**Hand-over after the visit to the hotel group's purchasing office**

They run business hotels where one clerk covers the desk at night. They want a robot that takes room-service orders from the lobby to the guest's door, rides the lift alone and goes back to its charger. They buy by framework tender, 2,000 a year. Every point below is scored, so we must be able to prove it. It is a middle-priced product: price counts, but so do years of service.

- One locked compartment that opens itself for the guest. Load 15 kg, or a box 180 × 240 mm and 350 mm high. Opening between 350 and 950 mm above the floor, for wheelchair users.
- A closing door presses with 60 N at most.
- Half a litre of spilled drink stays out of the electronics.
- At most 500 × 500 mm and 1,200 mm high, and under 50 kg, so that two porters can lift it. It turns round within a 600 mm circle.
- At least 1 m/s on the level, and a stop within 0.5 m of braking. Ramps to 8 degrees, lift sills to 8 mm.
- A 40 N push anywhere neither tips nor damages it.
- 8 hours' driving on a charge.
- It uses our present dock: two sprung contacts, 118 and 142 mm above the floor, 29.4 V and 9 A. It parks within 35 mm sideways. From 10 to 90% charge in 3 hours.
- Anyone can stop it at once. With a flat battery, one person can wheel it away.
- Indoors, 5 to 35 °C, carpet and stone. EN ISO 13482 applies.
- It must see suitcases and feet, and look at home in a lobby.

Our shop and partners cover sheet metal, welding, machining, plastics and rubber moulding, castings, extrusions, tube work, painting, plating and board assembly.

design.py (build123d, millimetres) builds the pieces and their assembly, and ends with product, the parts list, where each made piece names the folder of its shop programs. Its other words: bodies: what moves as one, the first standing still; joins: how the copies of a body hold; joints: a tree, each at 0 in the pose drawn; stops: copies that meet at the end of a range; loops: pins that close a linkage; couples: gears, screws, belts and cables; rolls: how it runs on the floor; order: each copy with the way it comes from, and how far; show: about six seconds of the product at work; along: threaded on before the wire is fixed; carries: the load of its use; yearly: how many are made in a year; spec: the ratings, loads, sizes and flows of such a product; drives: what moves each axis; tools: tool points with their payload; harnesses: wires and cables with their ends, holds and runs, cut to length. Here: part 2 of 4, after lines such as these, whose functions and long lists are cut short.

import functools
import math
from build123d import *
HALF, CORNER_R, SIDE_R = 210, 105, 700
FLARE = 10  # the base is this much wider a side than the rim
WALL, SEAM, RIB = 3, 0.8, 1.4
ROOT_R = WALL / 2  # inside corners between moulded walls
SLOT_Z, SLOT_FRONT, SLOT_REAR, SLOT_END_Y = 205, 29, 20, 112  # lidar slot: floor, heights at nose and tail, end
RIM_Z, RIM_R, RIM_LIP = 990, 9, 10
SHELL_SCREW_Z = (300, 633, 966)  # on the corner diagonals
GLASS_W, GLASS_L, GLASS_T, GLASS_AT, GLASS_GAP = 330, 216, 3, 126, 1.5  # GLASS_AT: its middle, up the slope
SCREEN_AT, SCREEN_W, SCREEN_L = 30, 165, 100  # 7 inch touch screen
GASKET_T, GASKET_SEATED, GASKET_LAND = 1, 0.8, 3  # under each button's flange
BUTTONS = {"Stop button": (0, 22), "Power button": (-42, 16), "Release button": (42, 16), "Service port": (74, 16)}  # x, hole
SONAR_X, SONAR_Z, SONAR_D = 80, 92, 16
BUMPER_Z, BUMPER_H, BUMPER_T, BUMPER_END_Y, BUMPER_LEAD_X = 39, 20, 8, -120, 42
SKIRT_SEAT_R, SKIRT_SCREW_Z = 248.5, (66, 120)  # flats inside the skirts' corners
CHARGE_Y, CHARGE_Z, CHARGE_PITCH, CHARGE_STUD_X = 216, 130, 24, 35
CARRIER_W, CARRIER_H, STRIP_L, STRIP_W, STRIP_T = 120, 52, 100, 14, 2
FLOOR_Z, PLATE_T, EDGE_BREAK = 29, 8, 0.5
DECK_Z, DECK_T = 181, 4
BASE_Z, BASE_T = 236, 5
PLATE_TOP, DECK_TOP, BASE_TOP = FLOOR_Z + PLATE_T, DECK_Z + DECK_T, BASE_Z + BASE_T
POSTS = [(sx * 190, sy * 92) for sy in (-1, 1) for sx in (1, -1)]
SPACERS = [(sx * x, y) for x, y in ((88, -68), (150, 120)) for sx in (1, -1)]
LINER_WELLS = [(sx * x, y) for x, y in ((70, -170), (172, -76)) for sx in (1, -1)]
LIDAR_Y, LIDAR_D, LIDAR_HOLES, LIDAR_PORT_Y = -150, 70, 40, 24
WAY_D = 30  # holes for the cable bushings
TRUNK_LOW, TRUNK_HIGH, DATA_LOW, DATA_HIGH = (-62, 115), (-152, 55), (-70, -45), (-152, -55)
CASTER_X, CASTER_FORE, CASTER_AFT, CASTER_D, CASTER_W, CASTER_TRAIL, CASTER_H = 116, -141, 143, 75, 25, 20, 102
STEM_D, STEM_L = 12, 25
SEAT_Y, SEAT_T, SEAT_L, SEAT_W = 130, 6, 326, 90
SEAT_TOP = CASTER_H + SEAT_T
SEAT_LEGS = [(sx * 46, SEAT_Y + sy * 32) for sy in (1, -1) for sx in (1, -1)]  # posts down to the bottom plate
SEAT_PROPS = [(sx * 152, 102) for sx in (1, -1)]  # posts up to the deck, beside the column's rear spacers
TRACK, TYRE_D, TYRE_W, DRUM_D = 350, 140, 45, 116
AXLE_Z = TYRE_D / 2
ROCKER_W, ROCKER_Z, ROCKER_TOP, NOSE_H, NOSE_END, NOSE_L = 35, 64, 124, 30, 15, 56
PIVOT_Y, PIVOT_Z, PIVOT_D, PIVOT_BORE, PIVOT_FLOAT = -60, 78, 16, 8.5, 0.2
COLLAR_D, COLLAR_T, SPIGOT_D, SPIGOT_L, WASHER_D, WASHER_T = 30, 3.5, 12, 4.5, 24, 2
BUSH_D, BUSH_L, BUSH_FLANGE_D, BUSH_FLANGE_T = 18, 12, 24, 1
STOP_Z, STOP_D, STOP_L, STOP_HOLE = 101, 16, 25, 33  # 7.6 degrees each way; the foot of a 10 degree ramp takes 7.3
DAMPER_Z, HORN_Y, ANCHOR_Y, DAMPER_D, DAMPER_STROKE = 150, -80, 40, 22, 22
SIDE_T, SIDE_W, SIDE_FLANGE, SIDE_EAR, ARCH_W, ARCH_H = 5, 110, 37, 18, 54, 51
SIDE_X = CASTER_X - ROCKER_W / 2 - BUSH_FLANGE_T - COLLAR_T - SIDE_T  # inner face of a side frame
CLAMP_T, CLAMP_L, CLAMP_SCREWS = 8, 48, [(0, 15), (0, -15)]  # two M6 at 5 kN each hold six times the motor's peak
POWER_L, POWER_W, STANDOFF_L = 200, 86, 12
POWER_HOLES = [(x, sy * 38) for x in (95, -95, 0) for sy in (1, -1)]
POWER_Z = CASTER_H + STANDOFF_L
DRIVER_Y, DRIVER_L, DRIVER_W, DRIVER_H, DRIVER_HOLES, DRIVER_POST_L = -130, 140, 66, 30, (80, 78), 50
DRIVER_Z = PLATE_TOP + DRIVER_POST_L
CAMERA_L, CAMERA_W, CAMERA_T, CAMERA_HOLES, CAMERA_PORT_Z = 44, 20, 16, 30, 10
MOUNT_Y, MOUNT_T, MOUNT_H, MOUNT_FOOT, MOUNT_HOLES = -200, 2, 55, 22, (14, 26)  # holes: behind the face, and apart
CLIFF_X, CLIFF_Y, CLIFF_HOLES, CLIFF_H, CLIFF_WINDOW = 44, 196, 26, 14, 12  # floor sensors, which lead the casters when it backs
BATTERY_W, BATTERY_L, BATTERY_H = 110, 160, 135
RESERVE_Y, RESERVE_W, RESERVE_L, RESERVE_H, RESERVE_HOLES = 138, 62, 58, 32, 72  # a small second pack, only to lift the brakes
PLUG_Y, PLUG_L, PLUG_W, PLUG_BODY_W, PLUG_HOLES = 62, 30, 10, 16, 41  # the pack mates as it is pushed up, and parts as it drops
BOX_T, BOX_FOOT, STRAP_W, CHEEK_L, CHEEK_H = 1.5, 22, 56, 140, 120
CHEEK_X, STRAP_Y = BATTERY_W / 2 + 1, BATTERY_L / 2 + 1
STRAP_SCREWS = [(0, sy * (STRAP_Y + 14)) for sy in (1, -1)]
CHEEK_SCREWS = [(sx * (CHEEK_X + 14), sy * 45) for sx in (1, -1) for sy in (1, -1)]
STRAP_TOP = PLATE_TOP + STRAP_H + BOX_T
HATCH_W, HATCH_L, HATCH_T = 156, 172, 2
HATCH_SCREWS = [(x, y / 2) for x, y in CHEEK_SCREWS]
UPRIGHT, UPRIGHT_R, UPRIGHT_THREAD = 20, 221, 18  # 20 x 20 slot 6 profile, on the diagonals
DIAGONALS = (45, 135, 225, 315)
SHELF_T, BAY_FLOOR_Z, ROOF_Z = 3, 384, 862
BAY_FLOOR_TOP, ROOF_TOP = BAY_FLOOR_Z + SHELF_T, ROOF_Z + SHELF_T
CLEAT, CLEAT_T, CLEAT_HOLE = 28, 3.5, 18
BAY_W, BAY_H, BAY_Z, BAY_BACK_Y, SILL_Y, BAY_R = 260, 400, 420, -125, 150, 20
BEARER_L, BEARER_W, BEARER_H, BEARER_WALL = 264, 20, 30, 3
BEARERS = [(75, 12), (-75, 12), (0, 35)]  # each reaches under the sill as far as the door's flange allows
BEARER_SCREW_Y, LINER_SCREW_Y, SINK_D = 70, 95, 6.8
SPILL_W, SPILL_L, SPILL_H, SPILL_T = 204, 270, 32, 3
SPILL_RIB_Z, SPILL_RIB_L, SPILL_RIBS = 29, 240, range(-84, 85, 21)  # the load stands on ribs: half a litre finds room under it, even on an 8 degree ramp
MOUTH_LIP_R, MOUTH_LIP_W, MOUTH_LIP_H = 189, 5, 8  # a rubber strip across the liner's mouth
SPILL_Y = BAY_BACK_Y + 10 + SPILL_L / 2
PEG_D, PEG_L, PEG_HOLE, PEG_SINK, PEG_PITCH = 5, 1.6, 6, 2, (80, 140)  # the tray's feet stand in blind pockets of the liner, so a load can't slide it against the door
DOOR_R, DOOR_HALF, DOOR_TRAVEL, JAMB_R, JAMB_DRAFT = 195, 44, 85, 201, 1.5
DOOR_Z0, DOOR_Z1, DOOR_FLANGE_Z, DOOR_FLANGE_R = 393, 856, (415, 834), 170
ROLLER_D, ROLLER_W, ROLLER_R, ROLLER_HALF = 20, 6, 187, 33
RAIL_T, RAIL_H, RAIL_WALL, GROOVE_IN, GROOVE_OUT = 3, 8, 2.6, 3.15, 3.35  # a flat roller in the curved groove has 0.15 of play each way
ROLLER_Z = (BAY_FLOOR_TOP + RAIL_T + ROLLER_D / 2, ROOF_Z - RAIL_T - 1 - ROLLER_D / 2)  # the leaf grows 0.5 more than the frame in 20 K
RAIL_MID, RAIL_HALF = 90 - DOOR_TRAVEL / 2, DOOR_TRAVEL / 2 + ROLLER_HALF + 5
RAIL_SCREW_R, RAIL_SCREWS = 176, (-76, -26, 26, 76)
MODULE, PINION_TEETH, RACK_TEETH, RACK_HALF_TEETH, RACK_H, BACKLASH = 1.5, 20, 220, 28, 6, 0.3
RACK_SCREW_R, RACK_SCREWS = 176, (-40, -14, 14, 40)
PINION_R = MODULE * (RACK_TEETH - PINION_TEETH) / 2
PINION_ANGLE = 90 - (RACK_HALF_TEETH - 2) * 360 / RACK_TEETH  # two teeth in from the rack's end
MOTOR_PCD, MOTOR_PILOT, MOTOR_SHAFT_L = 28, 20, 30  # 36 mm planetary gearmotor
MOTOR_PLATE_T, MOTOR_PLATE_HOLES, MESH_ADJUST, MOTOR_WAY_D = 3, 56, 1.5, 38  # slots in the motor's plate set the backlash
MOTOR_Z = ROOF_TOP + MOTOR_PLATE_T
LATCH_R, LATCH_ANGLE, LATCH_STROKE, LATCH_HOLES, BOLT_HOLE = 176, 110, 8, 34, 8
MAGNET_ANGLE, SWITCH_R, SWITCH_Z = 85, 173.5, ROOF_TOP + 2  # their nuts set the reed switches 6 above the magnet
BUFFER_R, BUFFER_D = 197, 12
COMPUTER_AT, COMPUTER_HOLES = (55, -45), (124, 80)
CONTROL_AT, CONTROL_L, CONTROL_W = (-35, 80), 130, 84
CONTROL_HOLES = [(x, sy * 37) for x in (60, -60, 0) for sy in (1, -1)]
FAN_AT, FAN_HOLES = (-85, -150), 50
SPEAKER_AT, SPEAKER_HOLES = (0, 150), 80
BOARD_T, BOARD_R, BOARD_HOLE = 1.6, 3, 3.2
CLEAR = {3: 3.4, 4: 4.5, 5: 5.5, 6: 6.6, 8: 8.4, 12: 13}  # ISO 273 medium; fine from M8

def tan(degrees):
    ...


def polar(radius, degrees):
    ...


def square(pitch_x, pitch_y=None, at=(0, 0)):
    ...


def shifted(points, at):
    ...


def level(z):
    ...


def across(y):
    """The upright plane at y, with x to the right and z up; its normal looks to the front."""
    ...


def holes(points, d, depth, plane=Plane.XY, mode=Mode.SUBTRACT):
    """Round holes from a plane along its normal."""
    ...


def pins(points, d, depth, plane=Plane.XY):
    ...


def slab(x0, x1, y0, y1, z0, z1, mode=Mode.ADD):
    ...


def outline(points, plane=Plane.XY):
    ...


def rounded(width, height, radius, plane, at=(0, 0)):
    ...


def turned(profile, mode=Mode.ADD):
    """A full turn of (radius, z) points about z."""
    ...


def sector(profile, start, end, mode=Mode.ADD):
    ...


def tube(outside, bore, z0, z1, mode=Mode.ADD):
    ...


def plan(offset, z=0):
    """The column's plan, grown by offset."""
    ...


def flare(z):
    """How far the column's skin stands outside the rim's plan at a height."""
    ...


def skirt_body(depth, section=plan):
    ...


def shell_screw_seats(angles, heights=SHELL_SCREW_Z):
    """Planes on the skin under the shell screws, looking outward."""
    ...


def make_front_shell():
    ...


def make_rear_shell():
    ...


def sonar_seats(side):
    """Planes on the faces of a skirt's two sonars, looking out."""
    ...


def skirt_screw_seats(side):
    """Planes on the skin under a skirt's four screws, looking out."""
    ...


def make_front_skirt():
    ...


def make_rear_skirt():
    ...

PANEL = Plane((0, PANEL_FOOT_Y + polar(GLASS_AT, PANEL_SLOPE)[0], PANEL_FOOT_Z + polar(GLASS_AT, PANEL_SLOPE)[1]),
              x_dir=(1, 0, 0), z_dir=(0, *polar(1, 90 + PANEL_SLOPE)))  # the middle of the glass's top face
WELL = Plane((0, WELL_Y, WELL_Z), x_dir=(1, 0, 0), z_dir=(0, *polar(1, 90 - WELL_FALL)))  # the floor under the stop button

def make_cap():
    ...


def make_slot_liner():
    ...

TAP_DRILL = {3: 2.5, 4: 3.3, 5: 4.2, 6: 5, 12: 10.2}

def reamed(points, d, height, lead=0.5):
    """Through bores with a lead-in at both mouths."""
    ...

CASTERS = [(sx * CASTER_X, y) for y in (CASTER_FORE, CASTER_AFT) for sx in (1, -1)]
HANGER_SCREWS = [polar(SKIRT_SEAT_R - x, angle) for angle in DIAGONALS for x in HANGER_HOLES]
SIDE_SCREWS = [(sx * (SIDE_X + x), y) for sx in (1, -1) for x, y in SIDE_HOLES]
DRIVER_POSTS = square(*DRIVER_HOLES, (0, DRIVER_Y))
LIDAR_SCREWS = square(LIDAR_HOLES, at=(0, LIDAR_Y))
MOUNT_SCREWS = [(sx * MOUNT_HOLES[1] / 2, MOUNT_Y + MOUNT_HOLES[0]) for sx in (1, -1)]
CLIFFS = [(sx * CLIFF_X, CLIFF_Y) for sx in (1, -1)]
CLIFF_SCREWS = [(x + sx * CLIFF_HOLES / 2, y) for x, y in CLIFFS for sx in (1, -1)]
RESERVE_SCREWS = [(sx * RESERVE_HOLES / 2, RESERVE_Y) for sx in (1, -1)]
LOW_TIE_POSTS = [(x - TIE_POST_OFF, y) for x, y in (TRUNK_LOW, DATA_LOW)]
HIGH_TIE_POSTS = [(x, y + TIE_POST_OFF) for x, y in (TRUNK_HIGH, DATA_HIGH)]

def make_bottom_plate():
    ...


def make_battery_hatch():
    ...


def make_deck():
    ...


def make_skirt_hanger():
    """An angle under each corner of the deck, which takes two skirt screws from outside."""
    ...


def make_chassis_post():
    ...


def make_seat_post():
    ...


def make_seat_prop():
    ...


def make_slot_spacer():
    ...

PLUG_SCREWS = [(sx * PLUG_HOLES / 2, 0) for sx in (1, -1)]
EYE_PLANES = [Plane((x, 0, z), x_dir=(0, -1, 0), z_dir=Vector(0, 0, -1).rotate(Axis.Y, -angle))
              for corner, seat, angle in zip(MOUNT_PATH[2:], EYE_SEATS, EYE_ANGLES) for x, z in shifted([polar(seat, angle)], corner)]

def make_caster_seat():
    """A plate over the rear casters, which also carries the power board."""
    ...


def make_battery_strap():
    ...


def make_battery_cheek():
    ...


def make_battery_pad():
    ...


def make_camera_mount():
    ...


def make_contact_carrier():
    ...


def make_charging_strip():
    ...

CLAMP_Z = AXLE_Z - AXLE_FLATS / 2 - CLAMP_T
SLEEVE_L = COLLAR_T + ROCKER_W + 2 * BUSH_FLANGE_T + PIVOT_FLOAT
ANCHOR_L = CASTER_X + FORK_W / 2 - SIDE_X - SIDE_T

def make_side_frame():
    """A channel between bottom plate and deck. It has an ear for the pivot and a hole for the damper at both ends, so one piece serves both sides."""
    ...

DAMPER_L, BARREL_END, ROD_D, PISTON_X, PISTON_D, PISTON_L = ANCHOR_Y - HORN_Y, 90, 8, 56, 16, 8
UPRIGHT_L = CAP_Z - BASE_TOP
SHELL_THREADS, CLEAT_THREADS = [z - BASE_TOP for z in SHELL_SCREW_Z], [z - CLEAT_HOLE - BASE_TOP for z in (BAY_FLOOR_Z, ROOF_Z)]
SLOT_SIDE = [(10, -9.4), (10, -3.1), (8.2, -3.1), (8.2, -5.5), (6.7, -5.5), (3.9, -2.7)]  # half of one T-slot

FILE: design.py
UPRIGHT_SECTION = [tuple(Vector(x, y).rotate(Axis.Z, angle))[:2] for angle in (0, 90, 180, 270)
                   for x, y in SLOT_SIDE + [(x, -y) for x, y in reversed(SLOT_SIDE)]]
# Each cleat stands on the face of its upright that looks along the flank
CLEATS = [Rot(0, 0, angle) * Pos(UPRIGHT_R, 0) * Rot(0, 0, turn) * Pos(UPRIGHT / 2, 0) for angle, turn in zip(DIAGONALS, (-90, 90, -90, 90))]
CLEAT_SCREWS = [tuple((at * Pos(CLEAT_HOLE, 0)).position)[:2] for at in CLEATS]
RAIL_HOLES = [polar(RAIL_SCREW_R, RAIL_MID + angle) for angle in RAIL_SCREWS]
BEARER_SCREWS, LINER_SCREWS = ([(x, y + side * reach) for x, y in BEARERS for side in (1, -1)] for reach in (BEARER_SCREW_Y, LINER_SCREW_Y))
BUFFER_HALF = DOOR_HALF + math.degrees(math.asin(BUFFER_D / 2 / BUFFER_R))
BUFFERS = [polar(BUFFER_R, 90 + BUFFER_HALF), polar(BUFFER_R, 90 - DOOR_TRAVEL - BUFFER_HALF)]
PINION_AT, LATCH_AT = polar(PINION_R, PINION_ANGLE), polar(LATCH_R, LATCH_ANGLE)
MOTOR_HOLES = [polar(MOTOR_PCD / 2, angle) for angle in DIAGONALS]
MOTOR_PLATE_SCREWS = shifted([polar(MOTOR_PLATE_HOLES / 2, PINION_ANGLE + turn) for turn in (90, -90)], PINION_AT)
LATCH_SCREWS = shifted([polar(LATCH_HOLES / 2, LATCH_ANGLE + turn) for turn in (90, -90)], LATCH_AT)
SWITCH_ANGLES = (MAGNET_ANGLE, MAGNET_ANGLE - DOOR_TRAVEL)
SWITCHES = [polar(SWITCH_R, angle) for angle in SWITCH_ANGLES]
COMPUTER_SCREWS, FAN_SCREWS = square(*COMPUTER_HOLES, COMPUTER_AT), square(FAN_HOLES, at=FAN_AT)
SPEAKER_SCREWS = shifted([(SPEAKER_HOLES / 2, 0), (-SPEAKER_HOLES / 2, 0)], SPEAKER_AT)


def make_upright():
    """Threads across its core, drilled in one jig, set the heights of the plates and take the shell screws."""
    with BuildPart() as upright:
        extrude(outline(UPRIGHT_SECTION), UPRIGHT_L, dir=(0, 0, 1))
        holes([(0, 0)], TAP_DRILL[5], UPRIGHT_L)
        holes([(0, 0)], 5, UPRIGHT_THREAD)
        holes([(0, z) for z in SHELL_THREADS], 4, -UPRIGHT, Plane.YZ.offset(UPRIGHT / 2))
        holes([(0, z) for z in CLEAT_THREADS], 4, UPRIGHT, across(UPRIGHT / 2))
    return upright.part


def make_column_plate():
    with BuildPart() as plate:
        extrude(plan(flare(BASE_TOP) - WALL - 1), BASE_T)
        extrude(rounded(130, 120, 20, Plane.XY, (30, 70)), BASE_T, mode=Mode.SUBTRACT)
        holes([(0, LIDAR_Y)], LIDAR_D + 3, BASE_T)  # the lidar lifts out here
        holes(SPACERS, CLEAR[6], BASE_T)
        holes([polar(UPRIGHT_R, angle) for angle in DIAGONALS], CLEAR[5], BASE_T)
        holes([TRUNK_LOW, DATA_LOW], WAY_D, BASE_T)
        holes(LOW_TIE_POSTS, 3, BASE_T)
    return plate.part


def shelf(z):
    """What the bay's floor and roof plates share."""
    with BuildPart() as plate:
        extrude(plan(flare(z) - WALL - 1.5), SHELF_T)
        with PolarLocations(UPRIGHT_R + UPRIGHT, 4, DIAGONALS[0]):
            Box(3 * UPRIGHT + 0.6, UPRIGHT + 0.6, 4 * SHELF_T, mode=Mode.SUBTRACT)
        holes(CLEAT_SCREWS, CLEAR[4], SHELF_T)
        holes([TRUNK_HIGH, DATA_HIGH], WAY_D, SHELF_T)
        holes(RAIL_HOLES, 3, SHELF_T)
        holes(HIGH_TIE_POSTS, 3, SHELF_T)
        holes([FAN_AT], 56, SHELF_T)  # air rises in front of the liner
    return plate.part


def make_floor_plate():
    with BuildPart() as plate:
        add(shelf(BAY_FLOOR_Z))
        holes(BEARER_SCREWS, CLEAR[3], SHELF_T)
        holes(BUFFERS, CLEAR[4], SHELF_T)
    return plate.part


def make_roof_plate():
    with BuildPart() as plate:
        add(shelf(ROOF_Z))
        holes([PINION_AT], MOTOR_WAY_D, SHELF_T)  # the pinion passes on its motor
        holes(MOTOR_PLATE_SCREWS, 4, SHELF_T)
        holes([LATCH_AT, *SWITCHES], 8.4, SHELF_T)
        holes(shifted(CONTROL_HOLES, CONTROL_AT), 4.2, SHELF_T)  # M3 clinch standoffs
        holes(LATCH_SCREWS + COMPUTER_SCREWS + FAN_SCREWS + SPEAKER_SCREWS, 3, SHELF_T)
    return plate.part


def make_motor_plate():
    """Its x runs outward from the column's axis."""
    with BuildPart() as plate:
        with BuildSketch():
            RectangleRounded(MOTOR_WAY_D + 6, MOTOR_PLATE_HOLES + 16, 6)
            with GridLocations(0, MOTOR_PLATE_HOLES, 1, 2):
                SlotCenterToCenter(2 * MESH_ADJUST, CLEAR[4], mode=Mode.SUBTRACT)
        extrude(amount=MOTOR_PLATE_T)
        holes([(0, 0)], MOTOR_PILOT + 0.3, MOTOR_PLATE_T)
        holes(MOTOR_HOLES, CLEAR[3], MOTOR_PLATE_T)
    return plate.part


def make_bay_bearer():
    with BuildPart() as bearer:
        slab(-BEARER_W / 2, BEARER_W / 2, -BEARER_L / 2, BEARER_L / 2, 0, BEARER_H)
        slab(BEARER_WALL - BEARER_W / 2, BEARER_W / 2 - BEARER_WALL, -BEARER_L, BEARER_L, BEARER_WALL, BEARER_H - BEARER_WALL, Mode.SUBTRACT)
        holes([(0, BEARER_SCREW_Y), (0, -BEARER_SCREW_Y)], 3, BEARER_WALL)
        holes([(0, LINER_SCREW_Y), (0, -LINER_SCREW_Y)], 3, -BEARER_WALL, level(BEARER_H))
    return bearer.part


BAY_DRAFT, BAY_MOUTH_R = 1, DOOR_R - 2.5
PEG_HOLES = square(*PEG_PITCH, (0, SPILL_Y))
BAY_LEAN = Pos(0, SILL_Y, BAY_Z) * Rot(BAY_DRAFT, 0, 0) * Pos(0, -SILL_Y, -BAY_Z)


def bay_body(grow):
    """The room in the liner, grown. It leans back by its draft, so that its floor is level."""
    with BuildPart() as body:
        mouth = grow + (HALF - SILL_Y) * tan(BAY_DRAFT)
        extrude(rounded(BAY_W + 2 * mouth, BAY_H + 2 * mouth, BAY_R + mouth, across(HALF), (0, BAY_Z + BAY_H / 2)), HALF - BAY_BACK_Y + grow, taper=BAY_DRAFT)
        fillet(body.edges().group_by(Axis.Y)[0], 8 + grow)
    return BAY_LEAN * body.part


def bay_liner_moulding():
    with BuildPart() as reach:
        pins([(0, 0)], 2 * BAY_MOUTH_R, RIM_Z)
        slab(-HALF, HALF, -HALF, 0, 0, RIM_Z)
    with BuildPart() as liner:
        add(bay_body(WALL))
        add(bay_body(0), mode=Mode.SUBTRACT)
        add(reach.part, mode=Mode.INTERSECT)
    return liner.part


def make_bay_liner():
    with BuildPart() as liner:
        add(bay_liner_moulding())
        holes(LINER_SCREWS, CLEAR[3], -WALL - 2, level(BAY_Z + 1))
        holes(PEG_HOLES, PEG_HOLE, -PEG_SINK - 1, level(BAY_Z + 1))
        with Locations(*[(x, y, BAY_Z) for x, y in LINER_SCREWS]):
            Cone(SINK_D / 2 - 2, SINK_D / 2 + 2, 4, mode=Mode.SUBTRACT)
    return liner.part


def make_bay_lip():
    """It keeps what splashes past the tray from running out at the door."""
    with BuildPart() as lip:
        tube(2 * MOUTH_LIP_R + MOUTH_LIP_W, 2 * MOUTH_LIP_R - MOUTH_LIP_W, BAY_Z - 1, BAY_Z + MOUTH_LIP_H)
        add(bay_body(0), mode=Mode.INTERSECT)
    return lip.part


def tray_body(depth):
    with BuildPart() as body:
        loft([rounded(SPILL_W + 2 * g, SPILL_L + 2 * g, 20 + g, level(z)) for z in (depth, SPILL_H + depth) for g in [z * tan(15) - depth]], ruled=True)
        fillet(body.edges().group_by(Axis.Z)[0], 5 - depth)
    return body.part


def make_spill_tray():
    with BuildPart() as tray:
        add(tray_body(0))
        add(tray_body(SPILL_T), mode=Mode.SUBTRACT)
        for x in SPILL_RIBS:
            loft([outline(shifted([(-t, -y), (t, -y), (t, y), (-t, y)], (x, 0)), level(z))
                  for z, t, y in ((1, RIB / 2 + 0.4, SPILL_RIB_L / 2 + 0.4), (SPILL_RIB_Z, RIB / 2, SPILL_RIB_L / 2))], ruled=True)
        with Locations(*square(*PEG_PITCH)):
            Cone(PEG_D / 2 - 0.2, PEG_D / 2, PEG_L, align=(Align.CENTER, Align.CENTER, Align.MAX))
    return tray.part


# ---------------------------------------------------------------- door
ROLLER_SEATS = [Plane((*polar(DOOR_R, angle), z), x_dir=(0, 0, 1), z_dir=(*polar(1, angle), 0))
                for z in ROLLER_Z for angle in (90 - ROLLER_HALF, 90 + ROLLER_HALF)]  # on the leaf's inside, looking out
RACK_HOLES = [polar(RACK_SCREW_R, 90 + angle) for angle in RACK_SCREWS]
RACK_Z, RACK_R, RACK_OUT_R = DOOR_FLANGE_Z[1], MODULE * RACK_TEETH / 2, 182
TRACK_HOLES = [polar(RAIL_SCREW_R, angle) for angle in RAIL_SCREWS]
FLANGE_TIP, FLANGE_ROOT = 1.8, 2.5
PINION_W, PINION_HUB_D, PINION_L, PINION_BORE, PINION_SCREW_Z = 8, 18, 24, 8, 17


def door_leaf_moulding():
    with BuildPart() as leaf:
        span = (90 - DOOR_HALF, 90 + DOOR_HALF)
        sector([(DOOR_R, DOOR_Z0), (DOOR_R + WALL, DOOR_Z0), (DOOR_R + WALL, DOOR_Z1), (DOOR_R, DOOR_Z1)], *span)
        for z in DOOR_FLANGE_Z:
            sector([(DOOR_FLANGE_R, z - FLANGE_TIP), (DOOR_R, z - FLANGE_ROOT), (DOOR_R, z), (DOOR_FLANGE_R, z)], *span)
        inside = leaf.edges().filter_by(GeomType.CIRCLE).filter_by(lambda edge: math.isclose(edge.radius, DOOR_R))
        fillet(inside.sort_by(Axis.Z)[1:-1], ROOT_R)  # roots of the flanges
    return leaf.part


def make_door_leaf():
    with BuildPart() as leaf:
        add(door_leaf_moulding())
        for seat in ROLLER_SEATS:
            holes([(0, 0)], CLEAR[4], WALL + 2, seat.offset(-1))
        holes(RACK_HOLES, CLEAR[3], -WALL, level(RACK_Z))
        holes([LATCH_AT], BOLT_HOLE, -WALL, level(RACK_Z))
    return leaf.part


def make_door_rack():
    """A sector of an internal gear with 20 degree flanks."""
    pitch = 360 / RACK_TEETH
    flank = [(r, math.degrees(((math.pi * MODULE / 2 + BACKLASH) / 2 + (RACK_R - r) * tan(20)) / r)) for r in (RACK_R - 0.9 * MODULE, RACK_R + 1.25 * MODULE)]
    gap = [(r, -a) for r, a in flank] + flank[::-1]
    half = (RACK_HALF_TEETH + 0.75) * pitch
    teeth = [polar(r, 90 + k * pitch + a) for k in range(-RACK_HALF_TEETH, RACK_HALF_TEETH + 1) for r, a in gap]
    with BuildPart() as rack:
        with BuildSketch():
            with BuildLine():
                back = ThreePointArc(*[polar(RACK_OUT_R, 90 + a) for a in (half, 0, -half)])
                Polyline(back @ 1, polar(flank[0][0], 90 - half), *teeth, polar(flank[0][0], 90 + half), back @ 0)
            make_face()
        extrude(amount=RACK_H, dir=(0, 0, 1))
        tube(2 * DOOR_R, 2 * RACK_R + 6 * MODULE, WALL, RACK_H, Mode.SUBTRACT)
        holes(RACK_HOLES, CLEAR[3], WALL)
        holes([LATCH_AT], BOLT_HOLE, WALL)
        holes([SWITCHES[0]], 6.1, WALL)
    return rack.part


def door_track_moulding():
    near, far = ROLLER_R - GROOVE_IN, ROLLER_R + GROOVE_OUT
    with BuildPart() as track:
        sector([(near - RAIL_WALL, 0), (far + RAIL_WALL, 0), (far + 2.45, RAIL_H), (far + 0.1, RAIL_H), (far, RAIL_T),
                (near, RAIL_T), (near - 0.1, RAIL_H), (near - 2.45, RAIL_H)], -RAIL_HALF, RAIL_HALF)
        with BuildSketch():
            with Locations(*[Rot(0, 0, angle) * Pos(RAIL_SCREW_R + 1, 0) for angle in RAIL_SCREWS]):
                RectangleRounded(12, 14, 1.5)
        extrude(amount=RAIL_T)
    return track.part


def make_door_track():
    with BuildPart() as track:
        add(door_track_moulding())
        holes(TRACK_HOLES, CLEAR[3], RAIL_T)
    return track.part


def make_pinion():
    pitch_r = MODULE * PINION_TEETH / 2
    base, root, tip = pitch_r * math.cos(math.radians(20)), pitch_r - 1.25 * MODULE, pitch_r + MODULE

    def involute(r):
        angle = math.acos(min(base / r, 1))
        return math.degrees(math.tan(angle) - angle)

    def flank(r, side):
        return polar(r, side * (90 / PINION_TEETH + involute(pitch_r) - involute(r)))

    with BuildSketch() as tooth:
        with BuildLine():
            for side in (1, -1):
                Line(flank(root - 0.5, side), flank(base, side))
                ThreePointArc(*[flank(r, side) for r in (base, pitch_r, tip)])
            for r in (root - 0.5, tip):
                Line(flank(r, 1), flank(r, -1))
        make_face()
    with BuildPart() as pinion:
        with BuildSketch():
            Circle(root)
            with PolarLocations(0, PINION_TEETH):
                add(tooth.sketch)
        extrude(amount=PINION_W)
        pins([(0, 0)], PINION_HUB_D, PINION_L)
        reamed([(0, 0)], PINION_BORE, PINION_L, 0.4)
        holes([(0, PINION_SCREW_Z)], 4, PINION_HUB_D, Plane.YZ)  # M4 set screw on the shaft's flat
    return pinion.part


# ---------------------------------------------------------------- circuit boards, bare
def circuit_board(length, width, screws):
    with BuildPart() as board:
        extrude(rounded(length, width, BOARD_R, Plane.XY), BOARD_T)
        holes(screws, BOARD_HOLE, BOARD_T)
    return board.part


def make_power_board():
    return circuit_board(POWER_L, POWER_W, POWER_HOLES)


def make_control_board():
    return circuit_board(CONTROL_L, CONTROL_W, CONTROL_HOLES)


# ---------------------------------------------------------------- bought units
CROWN_Z, CROWN_T = CASTER_H - 15, 4.5


def make_caster_stem():
    with BuildPart() as stem:
        turned([(0, CROWN_Z - 3), (14, CROWN_Z - 3), (15, CROWN_Z), (5, CROWN_Z), (5, CROWN_Z + CROWN_T), (22, CROWN_Z + CROWN_T), (20, CASTER_H - 6), (0, CASTER_H - 6)])  # king pin and both races
        hexagon(22, -6, CASTER_H, Mode.ADD)
        pins([(0, 0)], STEM_D, STEM_L, level(CASTER_H))
    return stem.part


def make_caster_fork():
    hub = (CASTER_TRAIL, CASTER_D / 2)
    with BuildPart() as fork:
        tube(48, 10.1, CROWN_Z + 0.05, CROWN_Z + CROWN_T - 0.05)
        for x in (-17.5, 15.5):
            with BuildSketch(Plane.YZ.offset(x)):
                Polygon((-16, CROWN_Z + 1.5), (hub[0] - 7, hub[1] - 5), (hub[0] + 8.5, hub[1] + 1), (16, CROWN_Z + 1.5), align=None)
                with Locations(hub):
                    Circle(9)
            extrude(amount=2)
        pins([hub], 8, 42, Plane.YZ.offset(-21))
    return fork.part


def make_caster_wheel():
    with BuildPart() as wheel:
        tube(CASTER_D, 8.1, -CASTER_W / 2, CASTER_W / 2)
        fillet(wheel.edges().filter_by(GeomType.CIRCLE).group_by(SortBy.RADIUS)[-1], 7)
        for side in (1, -1):
            tube(56, 20, side * 9, side * CASTER_W, Mode.SUBTRACT)
        tube(14, 8.1, -15.4, 15.4)
    return wheel.part


def make_lidar_base():
    with BuildPart() as base:
        turned([(0, 0), (LIDAR_D / 2, 0), (LIDAR_D / 2, 18), (LIDAR_D / 2 - 2, 20), (6, 20), (6, 26), (9, 26), (9, 28), (0, 28)])
        holes(square(LIDAR_HOLES), 3, 8)
        slab(-4.3, 4.3, LIDAR_PORT_Y - 1.6, LIDAR_PORT_Y + 1.6, 0, 7, Mode.SUBTRACT)  # USB-C
    return base.part


def make_lidar_head():
    with BuildPart() as head:
        turned([(0, 28.1), (9.1, 28.1), (9.1, 25.9), (6.05, 25.9), (6.05, 20.1), (10, 20.1), (10, 21), (31, 21), (30, 42), (27, 45), (0, 45)])
        holes([(-9, 31), (9, 31)], 12, 10, across(-24))
    return head.part


def make_depth_camera():
    with BuildPart() as camera:
        extrude(rounded(CAMERA_L, CAMERA_W, 3, Plane.XY), CAMERA_T)
        holes([(0, 0)], 7, -1, level(CAMERA_T))  # lens
        holes([(0, 6.5)], 4, -1, level(CAMERA_T))  # emitter
        holes([(CAMERA_HOLES / 2, 0), (-CAMERA_HOLES / 2, 0)], 3, 6)
        slab(CAMERA_L / 2 - 7, CAMERA_L / 2, -4.3, 4.3, CAMERA_PORT_Z - 1.6, CAMERA_PORT_Z + 1.6, Mode.SUBTRACT)  # USB-C
    return camera.part


def make_floor_sensor():
    with BuildPart() as sensor:
        extrude(rounded(CLIFF_HOLES + 8, 14, 3, Plane.XY), 2)
        extrude(rounded(18, 14, 1, Plane.XY), CLIFF_H)
        holes([(CLIFF_HOLES / 2, 0), (-CLIFF_HOLES / 2, 0)], CLEAR[3], 2)
        holes([(0, 0)], 6, 1)  # window
        slab(-5, 5, -2.4, 2.4, CLIFF_H - 4.5, CLIFF_H, Mode.SUBTRACT)  # JST PH 4
    return sensor.part


def make_sonar():
    with BuildPart() as sonar:
        turned([(0, -0.6), (6, -0.6), (6.5, 0), (SONAR_D / 2 - 0.08, 0), (SONAR_D / 2 - 0.08, -11), (0, -11)])
        slab(-10, 10, -10, 10, -21, -11)
        slab(-5, 5, 5.5, 10, -18.4, -13.6, Mode.SUBTRACT)  # JST PH 4
    return sonar.part


def make_bumper():
    with BuildPart() as bumper:
        loft([plan(FLARE + out, BUMPER_Z + z) for out, z in ((BUMPER_T - 4, 0), (BUMPER_T, 5), (BUMPER_T, BUMPER_H - 5), (BUMPER_T - 4, BUMPER_H))], ruled=True)
        add(skirt_body(0), mode=Mode.SUBTRACT)
        slab(-300, 300, -300, BUMPER_END_Y, 0, SLOT_Z, Mode.INTERSECT)
        pins([(BUMPER_LEAD_X, BUMPER_Z + BUMPER_H / 2)], 9, 8, across(-HALF - 3))
        with Locations((BUMPER_LEAD_X, -HALF - 3, BUMPER_Z + BUMPER_H / 2)):
            Box(6, 9, 4.7, mode=Mode.SUBTRACT)  # JST PH 2
    return bumper.part


DRIVER_PORT_X, PHASE_PORT_Z, ENCODER_PORT_Z = 61, 10, 20
SUPPLY_PORT, BUS_PORT = (50, 10), (25, -10)


def make_servo_driver():
    back = across(DRIVER_W / 2)
    with BuildPart() as driver:
        extrude(rounded(DRIVER_L, DRIVER_HOLES[1] + 10, 3, Plane.XY), 3)
        extrude(rounded(DRIVER_L, DRIVER_W, 3, Plane.XY), DRIVER_H)
        holes(square(*DRIVER_HOLES), CLEAR[4], 3)
        for x in range(-52, 0, 6):
            slab(x, x + 3, -DRIVER_W / 2, DRIVER_W / 2, DRIVER_H - 5, DRIVER_H, Mode.SUBTRACT)
        for side in (1, -1):
            extrude(rounded(12, 6, 0.5, back, (side * DRIVER_PORT_X, PHASE_PORT_Z)), 6, mode=Mode.SUBTRACT)  # MR30
            extrude(rounded(12, 4.6, 0.5, back, (side * DRIVER_PORT_X, ENCODER_PORT_Z)), 3, mode=Mode.SUBTRACT)  # JST GH 8
        extrude(rounded(16, 8.6, 0.5, level(DRIVER_H), SUPPLY_PORT), -8, mode=Mode.SUBTRACT)  # XT60
        pins(shifted([(3.6, 0), (-3.6, 0)], SUPPLY_PORT), 3.5, 7, level(DRIVER_H - 8))
        extrude(rounded(10, 6, 0.5, level(DRIVER_H), BUS_PORT), -5, mode=Mode.SUBTRACT)  # JST XH 3
    return driver.part


COMPUTER_HALF, COMPUTER_H, PORT_Z = 55, 42, 26
USB_Y = {"high camera": -42, "low camera": -21, "lidar": 0, "display": 21, "service": 42}
ANTENNAS = [(44, y) for y in (-40, 0, 40)]


def make_computer():
    with BuildPart() as computer:
        extrude(rounded(COMPUTER_HOLES[0] + 10, COMPUTER_HOLES[1] + 14, 4, Plane.XY), 2)
        extrude(rounded(2 * COMPUTER_HALF, 2 * COMPUTER_HALF, 3, Plane.XY), COMPUTER_H)
        holes(square(*COMPUTER_HOLES), CLEAR[3], 2)
        tube(56, 22, COMPUTER_H - 8, COMPUTER_H, Mode.SUBTRACT)
        with Locations((0, 0, COMPUTER_H - 5)):
            with PolarLocations(18, 9):
                Box(18, 1, 6, rotation=(0, 0, 25))
        for y in USB_Y.values():
            slab(-COMPUTER_HALF, 12 - COMPUTER_HALF, y - 6.3, y + 6.3, PORT_Z - 2.6, PORT_Z + 2.6, Mode.SUBTRACT)  # USB-A
        slab(-15.2, -4.8, COMPUTER_HALF - 6, COMPUTER_HALF, PORT_Z - 3.6, PORT_Z + 3.6, Mode.SUBTRACT)  # Micro-Fit 2x3
        slab(12, 18, COMPUTER_HALF - 4.5, COMPUTER_HALF, PORT_Z - 2.4, PORT_Z + 2.4, Mode.SUBTRACT)  # JST PH 2
        pins(ANTENNAS, 6.35, 6, level(COMPUTER_H))  # SMA, 1/4-36
    return computer.part


def make_antenna():
    with BuildPart() as antenna:
        turned([(3.175, 0), (5, 0), (5, 12), (3.5, 58), (2, 60), (0, 60), (0, 7), (3.175, 7)])
    return antenna.part


def make_display():
    with BuildPart() as display:
        extrude(rounded(SCREEN_W, SCREEN_L, 2, Plane.XY), -6)
        slab(-35, 35, -25, 25, -16, -6)
        slab(-35, -28, -4.3, 4.3, -13.1, -9.9, Mode.SUBTRACT)  # USB-C
    return display.part


def make_speaker():
    with BuildPart() as speaker:
        slab(-35, 35, -12, 12, 0, 56)
        extrude(rounded(SPEAKER_HOLES + 10, 12, 3, Plane.XY), 2)
        holes(shifted(SPEAKER_SCREWS, (-SPEAKER_AT[0], -SPEAKER_AT[1])), CLEAR[3], 2)
        with Locations(across(12).location * Pos(0, 30)):
            Cone(23, 9, 6, align=(Align.CENTER, Align.CENTER, Align.MIN), mode=Mode.SUBTRACT)
    return speaker.part


def make_fan():
    with BuildPart() as fan:
        extrude(rounded(60, 60, 4, Plane.XY), 15)
        tube(57, 25, 0, 15, Mode.SUBTRACT)
        with Locations((0, 0, 1)):
            with PolarLocations(20.5, 4):
                Box(18, 3, 2)
        with Locations((0, 0, 8.5)):
            with PolarLocations(19, 7):
                Box(16, 12, 1, rotation=(45, 0, 0))
        holes(square(FAN_HOLES), CLEAR[3], 15)
    return fan.part


MOTOR_L = 102


def make_door_motor():
    with BuildPart() as motor:
        turned([(4.02, -2), (MOTOR_PILOT / 2, -2), (MOTOR_PILOT / 2, 0), (18, 0), (18, 38), (17.4, 38), (17.4, 88), (16, 88), (16, MOTOR_L), (0, MOTOR_L),
                (0, 12.05), (8.05, 12.05), (8.05, 7.95), (4.02, 7.95)])
        holes(MOTOR_HOLES, 3, 7)
        slab(-7, 7, -2.4, 2.4, MOTOR_L - 4.5, MOTOR_L, Mode.SUBTRACT)  # JST PH 6
    return motor.part


def make_door_motor_shaft():
    with BuildPart() as shaft:
        turned([(0, -MOTOR_SHAFT_L), (3.5, -MOTOR_SHAFT_L), (3.99, 0.5 - MOTOR_SHAFT_L), (3.99, 8), (8, 8), (8, 12), (0, 12)])
        slab(3, 5, -5, 5, -MOTOR_SHAFT_L, -10, Mode.SUBTRACT)
    return shaft.part


def make_latch_solenoid():
    with BuildPart() as solenoid:
        extrude(rounded(14, LATCH_HOLES + 8, 4, Plane.XY), 2)
        pins([(0, 0)], 25, 42)
        holes([(0, 0)], 6.1, 12)
        holes([(0, 0)], 11.1, 16 + LATCH_STROKE, level(12))
        holes([(0, LATCH_HOLES / 2), (0, -LATCH_HOLES / 2)], CLEAR[3], 2)
    return solenoid.part


def make_latch_bolt():
    tip = RACK_Z - 2 - ROOF_TOP
    with BuildPart() as bolt:
        turned([(0, tip), (2.2, tip), (3, tip + 0.8), (3, 12), (5.5, 12), (5.5, 28), (0, 28)])
    return bolt.part


def make_end_switch():
    with BuildPart() as switch:
        turned([(0, -24), (4, -24), (4, 14), (2.5, 18), (0, 18)])
    return switch.part


def make_roller_hub():
    middle = ROLLER_R - DOOR_R
    with BuildPart() as hub:
        tube(8, 4, middle - ROLLER_W / 2, -0.04)
        tube(12, 4, middle - 1, middle + 1)
    return hub.part


def make_roller():
    middle = ROLLER_R - DOOR_R
    with BuildPart() as roller:
        tube(ROLLER_D, 8.06, middle - ROLLER_W / 2, middle + ROLLER_W / 2)
        fillet(roller.edges().filter_by(GeomType.CIRCLE).group_by(SortBy.RADIUS)[-1], 1)
        tube(12.06, 8, middle - 1.03, middle + 1.03, Mode.SUBTRACT)
    return roller.part


def studded(d, height, thread, length):
    """A round body on a stud: the stop pins and the tie posts."""
    with BuildPart() as part:
        turned([(0, -length), (thread / 2, -length), (thread / 2, 0), (d / 2, 0), (d / 2, height - 1), (d / 2 - 1, height), (0, height)])
    return part.part


def make_stop_button():
    with BuildPart() as button:
        turned([(0, -32), (10, -32), (10, -14), (11, -14), (11, 0), (14, 0), (14, 4), (9, 5), (9, 11), (17, 12), (17, 17), (12, 21), (0, 22)])
    return button.part


def make_push_button():
    with BuildPart() as button:
        turned([(0, -26), (7, -26), (7, -14), (8, -14), (8, 0), (11, 0), (10, 2), (6.2, 2), (6.2, 1), (5.8, 1), (5.8, 3), (0, 3)])
    return button.part


PORT_NECK, PORT_CAP_DEPTH = 7, 4.5


def make_service_port():
    with BuildPart() as port:
        turned([(0, -22), (7, -22), (7, -14), (8, -14), (8, 0), (11, 0), (10, 2), (8, 2), (8, PORT_NECK), (0, PORT_NECK)])
        extrude(rounded(8.6, 3.2, 1.5, level(PORT_NECK)), -7, mode=Mode.SUBTRACT)  # USB-C
    return port.part


def make_port_cap():
    with BuildPart() as cap:
        turned([(0, 0), (8, 0), (8, -PORT_CAP_DEPTH), (10.5, -PORT_CAP_DEPTH), (10.5, 1), (9.5, 2), (0, 2)])
        holes([polar(11, angle) for angle in range(0, 360, 30)], 2.4, PORT_NECK, level(-PORT_CAP_DEPTH))  # flutes
    return cap.part


def make_button_gasket(d):
    return ring(d + 2 * GASKET_LAND, d, GASKET_T)


def make_cable_bushing(panel):
    with BuildPart() as bushing:
        turned([(13.7, -10), (14.4, -10), (WAY_D / 2 + 0.5, -panel - 0.7), (WAY_D / 2 + 0.5, -panel - 0.2), (WAY_D / 2, -panel - 0.2),
                (WAY_D / 2, 0), (17, 0), (17, 2), (15, 2), (13.7, 0.5)])
    return bushing.part


def make_tie_mount():
    with BuildPart() as mount:
        extrude(rounded(19, 19, 2, Plane.XY), 1.5)
        slab(-4.5, 4.5, -3, 3, 1.5, 4.5)
        slab(-2.5, 2.5, -3, 3, 1.5, 3.2, Mode.SUBTRACT)
    return mount.part


def make_cleat():
    with BuildPart() as cleat:
        extrude(outline([(0, 0), (0, -CLEAT), (CLEAT_T, -CLEAT), (CLEAT, -CLEAT_T), (CLEAT, 0)], Plane.XZ), 9, both=True)
        slab(CLEAT_T, CLEAT, -7, 7, -CLEAT, -CLEAT_T, Mode.SUBTRACT)
        holes([(CLEAT_HOLE, 0)], CLEAR[4], -CLEAT_T)
        holes([(0, -CLEAT_HOLE)], CLEAR[4], CLEAT_T, Plane.YZ)
    return cleat.part


def make_magnet():
    with BuildPart() as magnet:
        pins([(0, 0)], 6, 3)
    return magnet.part


def hexagon(flats, depth, z, mode):
    with BuildSketch(level(z)) as shape:
        RegularPolygon(flats / 2, 6, major_radius=False)
    extrude(shape.sketch, depth, mode=mode)


@functools.cache
def make_screw(d, length):
    """ISO 7380 button head."""
    head, high, key = {3: (5.7, 1.65, 2), 4: (7.6, 2.2, 2.5), 5: (9.5, 2.75, 3), 6: (10.5, 3.3, 4)}[d]
    with BuildPart() as screw:
        turned([(0, -length), (d / 2, -length), (d / 2, 0), (head / 2, 0), (0.46 * head, 0.4 * high), (0.25 * head, high), (0, high)])
        hexagon(key, -0.6 * high, high, Mode.SUBTRACT)
    return screw.part


def make_cap_screw(length):
    """ISO 4762 M8."""
    with BuildPart() as screw:
        turned([(0, -length), (4, -length), (4, 0), (6.5, 0), (6.5, 7.2), (5.8, 8), (0, 8)])
        hexagon(6, -4.4, 8, Mode.SUBTRACT)
    return screw.part


def make_countersunk_screw(d, length):
    """ISO 10642."""
    with BuildPart() as screw:
        turned([(0, -length), (d / 2, -length), (d / 2, -0.62 * d), (1.12 * d, 0), (0, 0)])
        hexagon(2 * d / 3, -0.4 * d, 0, Mode.SUBTRACT)
    return screw.part


def make_set_screw():
    with BuildPart() as screw:
        pins([(0, 0)], 4, -6)
        hexagon(2, -2, 0, Mode.SUBTRACT)
    return screw.part


def make_stud():
    with BuildPart() as stud:
        pins([(0, 0)], 4, 16)
    return stud.part


def make_nut(d, flats, height):
    with BuildPart() as part:
        hexagon(flats, height, 0, Mode.ADD)
        holes([(0, 0)], d, height)
    return part.part


def make_lock_nut(d):
    """ISO 10511 for M3 and M4, ISO 7040 for M8 and M12."""
    flats, thread, high = {3: (5.5, 2.4, 4), 4: (7, 3.2, 5), 8: (13, 6.8, 9.2), 12: (18, 10.8, 14.4)}[d]
    with BuildPart() as part:
        add(make_nut(d, flats, thread))
        tube(flats - 0.4, d, thread, high)
    return part.part


def make_pivot_nut():
    """ISO 7043: its flange bears on the side frame all round the spigot's hole."""
    with BuildPart() as part:
        add(make_lock_nut(8))
        turned([(4, 0), (8.9, 0), (8.9, 1.2), (6, 2.4), (4, 2.4)])
    return part.part


def ring(outside, bore, height):
    with BuildPart() as part:
        tube(outside, bore, 0, height)
    return part.part


def make_pivot_bush():
    with BuildPart() as bush:
        tube(BUSH_D + 0.04, PIVOT_D + 0.04, BUSH_FLANGE_T - BUSH_L, 0)
        tube(BUSH_FLANGE_D, PIVOT_D + 0.04, 0, BUSH_FLANGE_T)
    return bush.part

def make_pivot_washer():
    return ring(WASHER_D, CLEAR[8], WASHER_T)


def make_rocker_stop():
    return studded(STOP_D, STOP_L, 8, 16)


def make_standoff():
    return ring(4.2, 3, STANDOFF_L)


def make_driver_post():
    with BuildPart() as post:
        hexagon(8, DRIVER_POST_L, 0, Mode.ADD)
        pins([(0, 0)], 4, -6)
        holes([(0, 0)], 4, -10, level(DRIVER_POST_L))
    return post.part


def make_door_buffer():
    return studded(BUFFER_D, 15, 4, 10)


def make_tie_post():
    return studded(8, 50, 3, 5)


# ---------------------------------------------------------------- where the copies stand
FLIP = Rot(180, 0, 0)
SIDES = (1, -1)  # the robot's left, then its right


def on(points, z):
    return [Pos(x, y, z) for x, y in points]


def under(points, z):
    return [Pos(x, y, z) * FLIP for x, y in points]


def within(frames, places):
    return [frame * place for frame in frames for place in places]


HUBS = [Plane((side * TRACK / 2, 0, AXLE_Z), x_dir=(0, side, 0), z_dir=(side, 0, 0)).location for side in SIDES]
ROCKERS = on([(side * CASTER_X, 0) for side in SIDES], 0)
PIVOTS, STOP_SEATS, ANCHORS = ([Plane((side * (SIDE_X + SIDE_T), y, z), x_dir=(0, side, 0), z_dir=(side, 0, 0)).location for side in SIDES]
                               for y, z in ((PIVOT_Y, PIVOT_Z), (0, STOP_Z), (ANCHOR_Y, DAMPER_Z)))  # on the side frames, looking out
DAMPERS = [Plane((side * CASTER_X, ANCHOR_Y, DAMPER_Z), x_dir=(0, -1, 0), z_dir=(side, 0, 0)).location for side in SIDES]
MOUNT = Pos(0, MOUNT_Y, PLATE_TOP) * Rot(0, 0, -90)
EYES = [MOUNT * eye.location for eye in EYE_PLANES]
CHARGE = Plane((0, CHARGE_Y, CHARGE_Z), x_dir=(-1, 0, 0), z_dir=(0, 1, 0)).location
CHARGE_STUDS, TERMINAL_T, NUT_H = square(2 * CHARGE_STUD_X, CHARGE_PITCH), 0.8, 3.2
PINION = Pos(*PINION_AT, 0) * Rot(0, 0, PINION_ANGLE)
LATCH = Pos(*LATCH_AT, ROOF_TOP) * Rot(0, 0, LATCH_ANGLE)
ALL_CLEATS = within([Pos(0, 0, BAY_FLOOR_Z), Pos(0, 0, ROOF_Z)], CLEATS)
CLEAT_SEATS = within(ALL_CLEATS, [Pos(0, 0, -CLEAT_HOLE) * Rot(0, 90, 0)])
BUTTON_SEATS = within([WELL.location], on([(x, 0) for x, _ in BUTTONS.values()], 0))
BUTTON_AT = dict(zip(BUTTONS, within(BUTTON_SEATS, [Pos(0, 0, GASKET_SEATED)])))
TIES = {  # what each tie mount sticks on, and where; the bundle runs along the mount's x
    **{name: (f"Battery cheek-{k}", Plane((side * (CHEEK_X + BOX_T), y, z), x_dir=(0, -1, 0), z_dir=(side, 0, 0)).location)
       for k, side, hand, bundle in ((1, 1, "left", "supply"), (2, -1, "right", "signals"))
       for name, y, z in ((f"{bundle} 1", 40, 146), (f"{bundle} 2", -40, 146), (f"{hand} motor", -40, 104), (f"{hand} brake", 50, 124))},
    **{f"{hand} valve": ("Caster seat-1", Pos(side * 124, 96, SEAT_TOP)) for side, hand in zip(SIDES, ("left", "right"))},
    "lidar": ("Battery strap-1", across(-STRAP_Y - BOX_T).location * Pos(-17, 128)),
    "nose": ("Camera mount-1", EYES[1] * Pos(0, 0, -MOUNT_T) * Rot(0, 180, 0)),
    "cameras": ("Deck-1", Pos(DATA_LOW[0], LIDAR_Y + 15, DECK_Z) * FLIP * Rot(0, 0, 90)),
    "tail": ("Rear skirt-1", Plane((-12, CHARGE_Y - WALL, CHARGE_Z), x_dir=(1, 0, 0), z_dir=(0, -1, 0)).location),
    **{f"{name} {n}": ("Bay liner-1", BAY_LEAN * Plane((-BAY_W / 2 - WALL + (SILL_Y - y) * tan(BAY_DRAFT), y, z), x_dir=(0, 0, 1), z_dir=(-1, -tan(BAY_DRAFT), 0)).location)
       for name, y in (("trunk", TRUNK_HIGH[1]), ("data", DATA_HIGH[1])) for n, z in enumerate(range(450, 800, 115), 1)},
    "speaker": ("Roof plate-1", Pos(70, 82, ROOF_TOP) * Rot(0, 0, 90)),
    "switch": ("Roof plate-1", Pos(105, 50, ROOF_TOP)),
    "fan": ("Roof plate-1", Pos(FAN_AT[0] - 18, -30, ROOF_TOP) * Rot(0, 0, 90)),
}

PLACES = {
    "Top glass": [PANEL.location],
    "Glass tape": [PANEL.offset(-GLASS_T).location],
    "Bottom plate": [Pos(0, 0, FLOOR_Z)],
    "Deck": [Pos(0, 0, DECK_Z)],
    "Chassis post": on(POSTS, PLATE_TOP),
    "Post screw": under(POSTS, FLOOR_Z) + on(POSTS, DECK_TOP),
    "Side frame": [Rot(0, 0, turn) * Pos(SIDE_X, 0, PLATE_TOP) for turn in (0, 180)],
    "Side frame screw": on(SIDE_SCREWS, DECK_TOP),
    "Side foot screw": under(SIDE_SCREWS, FLOOR_Z),
    "Slot spacer": on(SPACERS, DECK_TOP),
    "Spacer screw": under(SPACERS, DECK_Z) + on(SPACERS, BASE_TOP),
    "Skirt screw": [seat.offset(0.03).location for side in (-1, 1) for seat in skirt_screw_seats(side)],
    "Skirt hanger": [Rot(0, 0, angle) * Pos(SKIRT_SEAT_R, 0, DECK_Z) * Rot(0, 180, 0) for angle in DIAGONALS],
    "Hanger screw": on(HANGER_SCREWS, DECK_TOP),
    "Slot liner screw": on(LINER_WELLS, DECK_TOP + WALL),
    "Caster seat": [Pos(0, SEAT_Y, CASTER_H)],
    "Seat post": on(SEAT_LEGS, PLATE_TOP),
    "Seat prop": on(SEAT_PROPS, SEAT_TOP),
    "Seat screw": on(SEAT_LEGS, SEAT_TOP) + under(SEAT_PROPS, CASTER_H) + under(SEAT_LEGS, FLOOR_Z) + on(SEAT_PROPS, DECK_TOP),
    "Caster stem": on(CASTERS, 0),
    "Caster fork": on(CASTERS, 0),
    "Caster wheel": within(on(CASTERS, CASTER_D / 2), [Pos(0, CASTER_TRAIL) * Rot(0, 90, 0)]),
    "Caster nut": on(CASTERS[2:], SEAT_TOP),
    "Battery": [Pos(0, 0, FLOOR_Z)],
    "Reserve battery": [Pos(0, RESERVE_Y, PLATE_TOP)],
    "Reserve screw": on(RESERVE_SCREWS, PLATE_TOP + 2),
    "Battery hatch": [Pos(0, 0, FLOOR_Z - HATCH_T)],
    "Hatch screw": under(HATCH_SCREWS, FLOOR_Z - HATCH_T),
    "Battery pad": [Pos(0, 0, FLOOR_Z + BATTERY_H)],
    "Battery strap": [Pos(0, 0, PLATE_TOP) * Rot(0, 0, 90)],
    "Battery cheek": [Rot(0, 0, turn) * Pos(CHEEK_X, 0, PLATE_TOP) for turn in (0, 180)],
    "Battery screw": on(CHEEK_SCREWS + STRAP_SCREWS, PLATE_TOP + BOX_T),
    "Battery plug": [Pos(0, PLUG_Y, STRAP_TOP)],
    "Plug screw": on(shifted(PLUG_SCREWS, (0, PLUG_Y)), STRAP_TOP + 2),
    "Standoff": on(shifted(POWER_HOLES, (0, SEAT_Y)), CASTER_H) + on(shifted(CONTROL_HOLES, CONTROL_AT), ROOF_Z),
    "Board screw": on(shifted(POWER_HOLES, (0, SEAT_Y)), POWER_Z + BOARD_T) + on(shifted(CONTROL_HOLES, CONTROL_AT), ROOF_Z + STANDOFF_L + BOARD_T),
    "Driver post": on(DRIVER_POSTS, PLATE_TOP),
    "Servo driver": [Pos(0, DRIVER_Y, DRIVER_Z)],
    "Driver screw": on(DRIVER_POSTS, DRIVER_Z + 3),
    "Power board": [Pos(0, SEAT_Y, POWER_Z)],
    "Control board": on([CONTROL_AT], ROOF_Z + STANDOFF_L),
    "Contact carrier": [CHARGE],
    "Charging strip": [CHARGE * Pos(0, side * CHARGE_PITCH / 2, WALL) for side in SIDES],
    "Contact stud": within([CHARGE], under(CHARGE_STUDS, WALL + STRIP_T)),
    "Strip nut": within([CHARGE], under(CHARGE_STUDS[:2], -WALL)),
    "Contact nut": within([CHARGE], under(CHARGE_STUDS[2:], -WALL) + under(CHARGE_STUDS[2:], -WALL - NUT_H - TERMINAL_T)),
    "Sonar": [seat.location for side in (-1, 1) for seat in sonar_seats(side)],
    "Floor sensor": on(CLIFFS, PLATE_TOP),
    "Sensor screw": on(CLIFF_SCREWS, PLATE_TOP + 2),
    "Camera mount": [MOUNT],
    "Mount screw": under(MOUNT_SCREWS, FLOOR_Z),
    "Depth camera": EYES,
    "Camera screw": within(EYES, under([(side * CAMERA_HOLES / 2, 0) for side in SIDES], -MOUNT_T)),
    "Lidar base": [Pos(0, LIDAR_Y, DECK_TOP)],
    "Lidar head": [Pos(0, LIDAR_Y, DECK_TOP)],
    "Lidar screw": under(LIDAR_SCREWS, DECK_Z),
    **dict.fromkeys(("Stator", "Drum", "Tyre"), HUBS),
    "Rocker": ROCKERS,
    "Axle clamp": within(ROCKERS, under([(0, 0)], CLAMP_Z + CLAMP_T)),
    "Clamp screw": within(ROCKERS, under(CLAMP_SCREWS, CLAMP_Z + 0.03)),
    "Pivot bush": within(ROCKERS, [Pos(side * ROCKER_W / 2, PIVOT_Y, PIVOT_Z) * Rot(0, side * 90, 0) for side in SIDES]),
    "Pivot sleeve": PIVOTS,
    "Pivot washer": within(PIVOTS, [Pos(0, 0, SLEEVE_L)]) + within(ANCHORS, [Pos(0, 0, ANCHOR_L)]),
    "Pivot bolt": within(PIVOTS, [Pos(0, 0, SLEEVE_L + WASHER_T)]),
    "Pivot nut": within(PIVOTS + ANCHORS, [Pos(0, 0, -SIDE_T) * FLIP]),
    **dict.fromkeys(("Damper", "Damper rod"), DAMPERS),
    "Damper pin": within(DAMPERS, [Pos(DAMPER_L, 0, -ROCKER_W / 2)]),
    "Damper sleeve": ANCHORS,
    "Damper bolt": within(ANCHORS, [Pos(0, 0, ANCHOR_L + WASHER_T)]),
    "Rocker stop": STOP_SEATS,
    "Rocker stop nut": within(STOP_SEATS, [Pos(0, 0, -SIDE_T) * FLIP]),
    "Column plate": [Pos(0, 0, BASE_Z)],
    "Floor plate": [Pos(0, 0, BAY_FLOOR_Z)],
    "Roof plate": [Pos(0, 0, ROOF_Z)],
    "Upright": [Rot(0, 0, angle) * Pos(UPRIGHT_R, 0, BASE_TOP) for angle in DIAGONALS],
    "Upright screw": under([polar(UPRIGHT_R, angle) for angle in DIAGONALS], BASE_Z),
    "Cleat": ALL_CLEATS,
    "Cleat screw": within(CLEAT_SEATS, [Pos(0, 0, CLEAT_T)]),
    "Plate screw": on(CLEAT_SCREWS, BAY_FLOOR_TOP) + on(CLEAT_SCREWS, ROOF_TOP),
    "Plate nut": within(ALL_CLEATS, under([(CLEAT_HOLE, 0)], -CLEAT_T)),
    **{f"{row} shell screw": [seat.offset(0.03).location for seat in shell_screw_seats(DIAGONALS, [z])] for row, z in zip(("Low", "Middle", "High"), SHELL_SCREW_Z)},
    "Bay bearer": on(BEARERS, BAY_FLOOR_TOP),
    "Bearer screw": under(BEARER_SCREWS, BAY_FLOOR_Z),
    "Liner screw": on(LINER_SCREWS, BAY_Z - 0.04),
    "Spill tray": [Pos(0, SPILL_Y, BAY_Z)],
    "Door track": [Pos(0, 0, BAY_FLOOR_TOP) * Rot(0, 0, RAIL_MID), Pos(0, 0, ROOF_Z) * Rot(0, 0, RAIL_MID) * FLIP],
    "Track screw": on(RAIL_HOLES, BAY_FLOOR_TOP + RAIL_T) + under(RAIL_HOLES, ROOF_Z - RAIL_T),
    "Door roller": [seat.location for seat in ROLLER_SEATS],
    "Roller hub": [seat.location for seat in ROLLER_SEATS],
    "Roller screw": [seat.offset(WALL).location for seat in ROLLER_SEATS],
    "Door rack": [Pos(0, 0, RACK_Z)],
    "Rack screw": on(RACK_HOLES, RACK_Z + WALL),
    "Rack nut": under(RACK_HOLES, RACK_Z - FLANGE_TIP - 0.25),
    "Door magnet": on(SWITCHES[:1], RACK_Z),
    "Door buffer": on(BUFFERS, BAY_FLOOR_TOP),
    "Buffer nut": under(BUFFERS, BAY_FLOOR_Z),
    "Motor plate": [PINION * Pos(0, 0, ROOF_TOP)],
    "Motor plate screw": on(MOTOR_PLATE_SCREWS, MOTOR_Z),
    **dict.fromkeys(("Door motor", "Door motor shaft"), [PINION * Pos(0, 0, MOTOR_Z)]),
    "Motor screw": within([PINION], under(MOTOR_HOLES, ROOF_TOP)),
    "Pinion": [PINION * Pos(0, 0, RACK_Z - 1)],
    "Set screw": [PINION * Pos(PINION_HUB_D / 2, 0, RACK_Z - 1 + PINION_SCREW_Z) * Rot(0, 90, 0)],
    "Latch solenoid": [LATCH],
    "Latch bolt": [LATCH],
    "End switch": on(SWITCHES, SWITCH_Z),
    "Switch nut": [Rot(0, 0, angle) * Pos(SWITCH_R, 0, z) * Rot(0, 0, 30) for z in (ROOF_TOP, ROOF_Z - 4) for angle in SWITCH_ANGLES],
    "Computer": on([COMPUTER_AT], ROOF_TOP),
    "Antenna": on(shifted(ANTENNAS, COMPUTER_AT), ROOF_TOP + COMPUTER_H),
    "Speaker": on([SPEAKER_AT], ROOF_TOP),
    "Flange screw": on(LATCH_SCREWS + COMPUTER_SCREWS + SPEAKER_SCREWS, ROOF_TOP + 2),
    "Fan": on([FAN_AT], ROOF_TOP),
    "Fan screw": on(FAN_SCREWS, ROOF_TOP + 15),
    "Display": [PANEL.location * Pos(0, SCREEN_AT, -GLASS_T)],
    **{name: [at] for name, at in BUTTON_AT.items()},
    "Port cap": [BUTTON_AT["Service port"] * Pos(0, 0, PORT_NECK)],
    "Stop button gasket": BUTTON_SEATS[:1],
    "Button gasket": BUTTON_SEATS[1:],
    "Stop button nut": within(BUTTON_SEATS[:1], [Pos(0, 0, -WALL) * FLIP]),
    "Button nut": within(BUTTON_SEATS[1:], [Pos(0, 0, -WALL) * FLIP]),
    "Deck bushing": on([TRUNK_LOW, DATA_LOW], DECK_TOP),
    "Column bushing": on([TRUNK_LOW, DATA_LOW], BASE_TOP),
    "Shelf bushing": [at for z in (BAY_FLOOR_TOP, ROOF_TOP) for at in on([TRUNK_HIGH, DATA_HIGH], z)],
    "Tie post": on(LOW_TIE_POSTS, BASE_TOP) + under(HIGH_TIE_POSTS, BAY_FLOOR_Z) + on(HIGH_TIE_POSTS, ROOF_TOP),
    "Tie mount": [at for _, at in TIES.values()],
}


def copies(name, piece):
    return [place * piece for place in PLACES[name]]


if __name__ == "__main__":
    assembly = Compound(children=[
        Location() * make_front_shell(),  # Front shell-1
        Location() * make_rear_shell(),  # Rear shell-1
        Location() * make_front_skirt(),  # Front skirt-1
        Location() * make_rear_skirt(),  # Rear skirt-1
        Location() * make_cap(),  # Cap-1
        Location() * make_slot_liner(),  # Slot liner-1
        *copies("Bottom plate", make_bottom_plate()),  # Bottom plate
        *copies("Deck", make_deck()),  # Deck
        *copies("Battery hatch", make_battery_hatch()),  # Battery hatch
        *copies("Skirt hanger", make_skirt_hanger()),  # Skirt hanger
        *copies("Chassis post", make_chassis_post()),  # Chassis post
        *copies("Seat post", make_seat_post()),  # Seat post
        *copies("Seat prop", make_seat_prop()),  # Seat prop
        *copies("Side frame", make_side_frame()),  # Side frame
        *copies("Slot spacer", make_slot_spacer()),  # Slot spacer
        *copies("Caster seat", make_caster_seat()),  # Caster seat
        *copies("Battery strap", make_battery_strap()),  # Battery strap
        *copies("Battery cheek", make_battery_cheek()),  # Battery cheek
        *copies("Battery pad", make_battery_pad()),  # Battery pad
        *copies("Camera mount", make_camera_mount()),  # Camera mount
        *copies("Contact carrier", make_contact_carrier()),  # Contact carrier
        *copies("Charging strip", make_charging_strip()),  # Charging strip
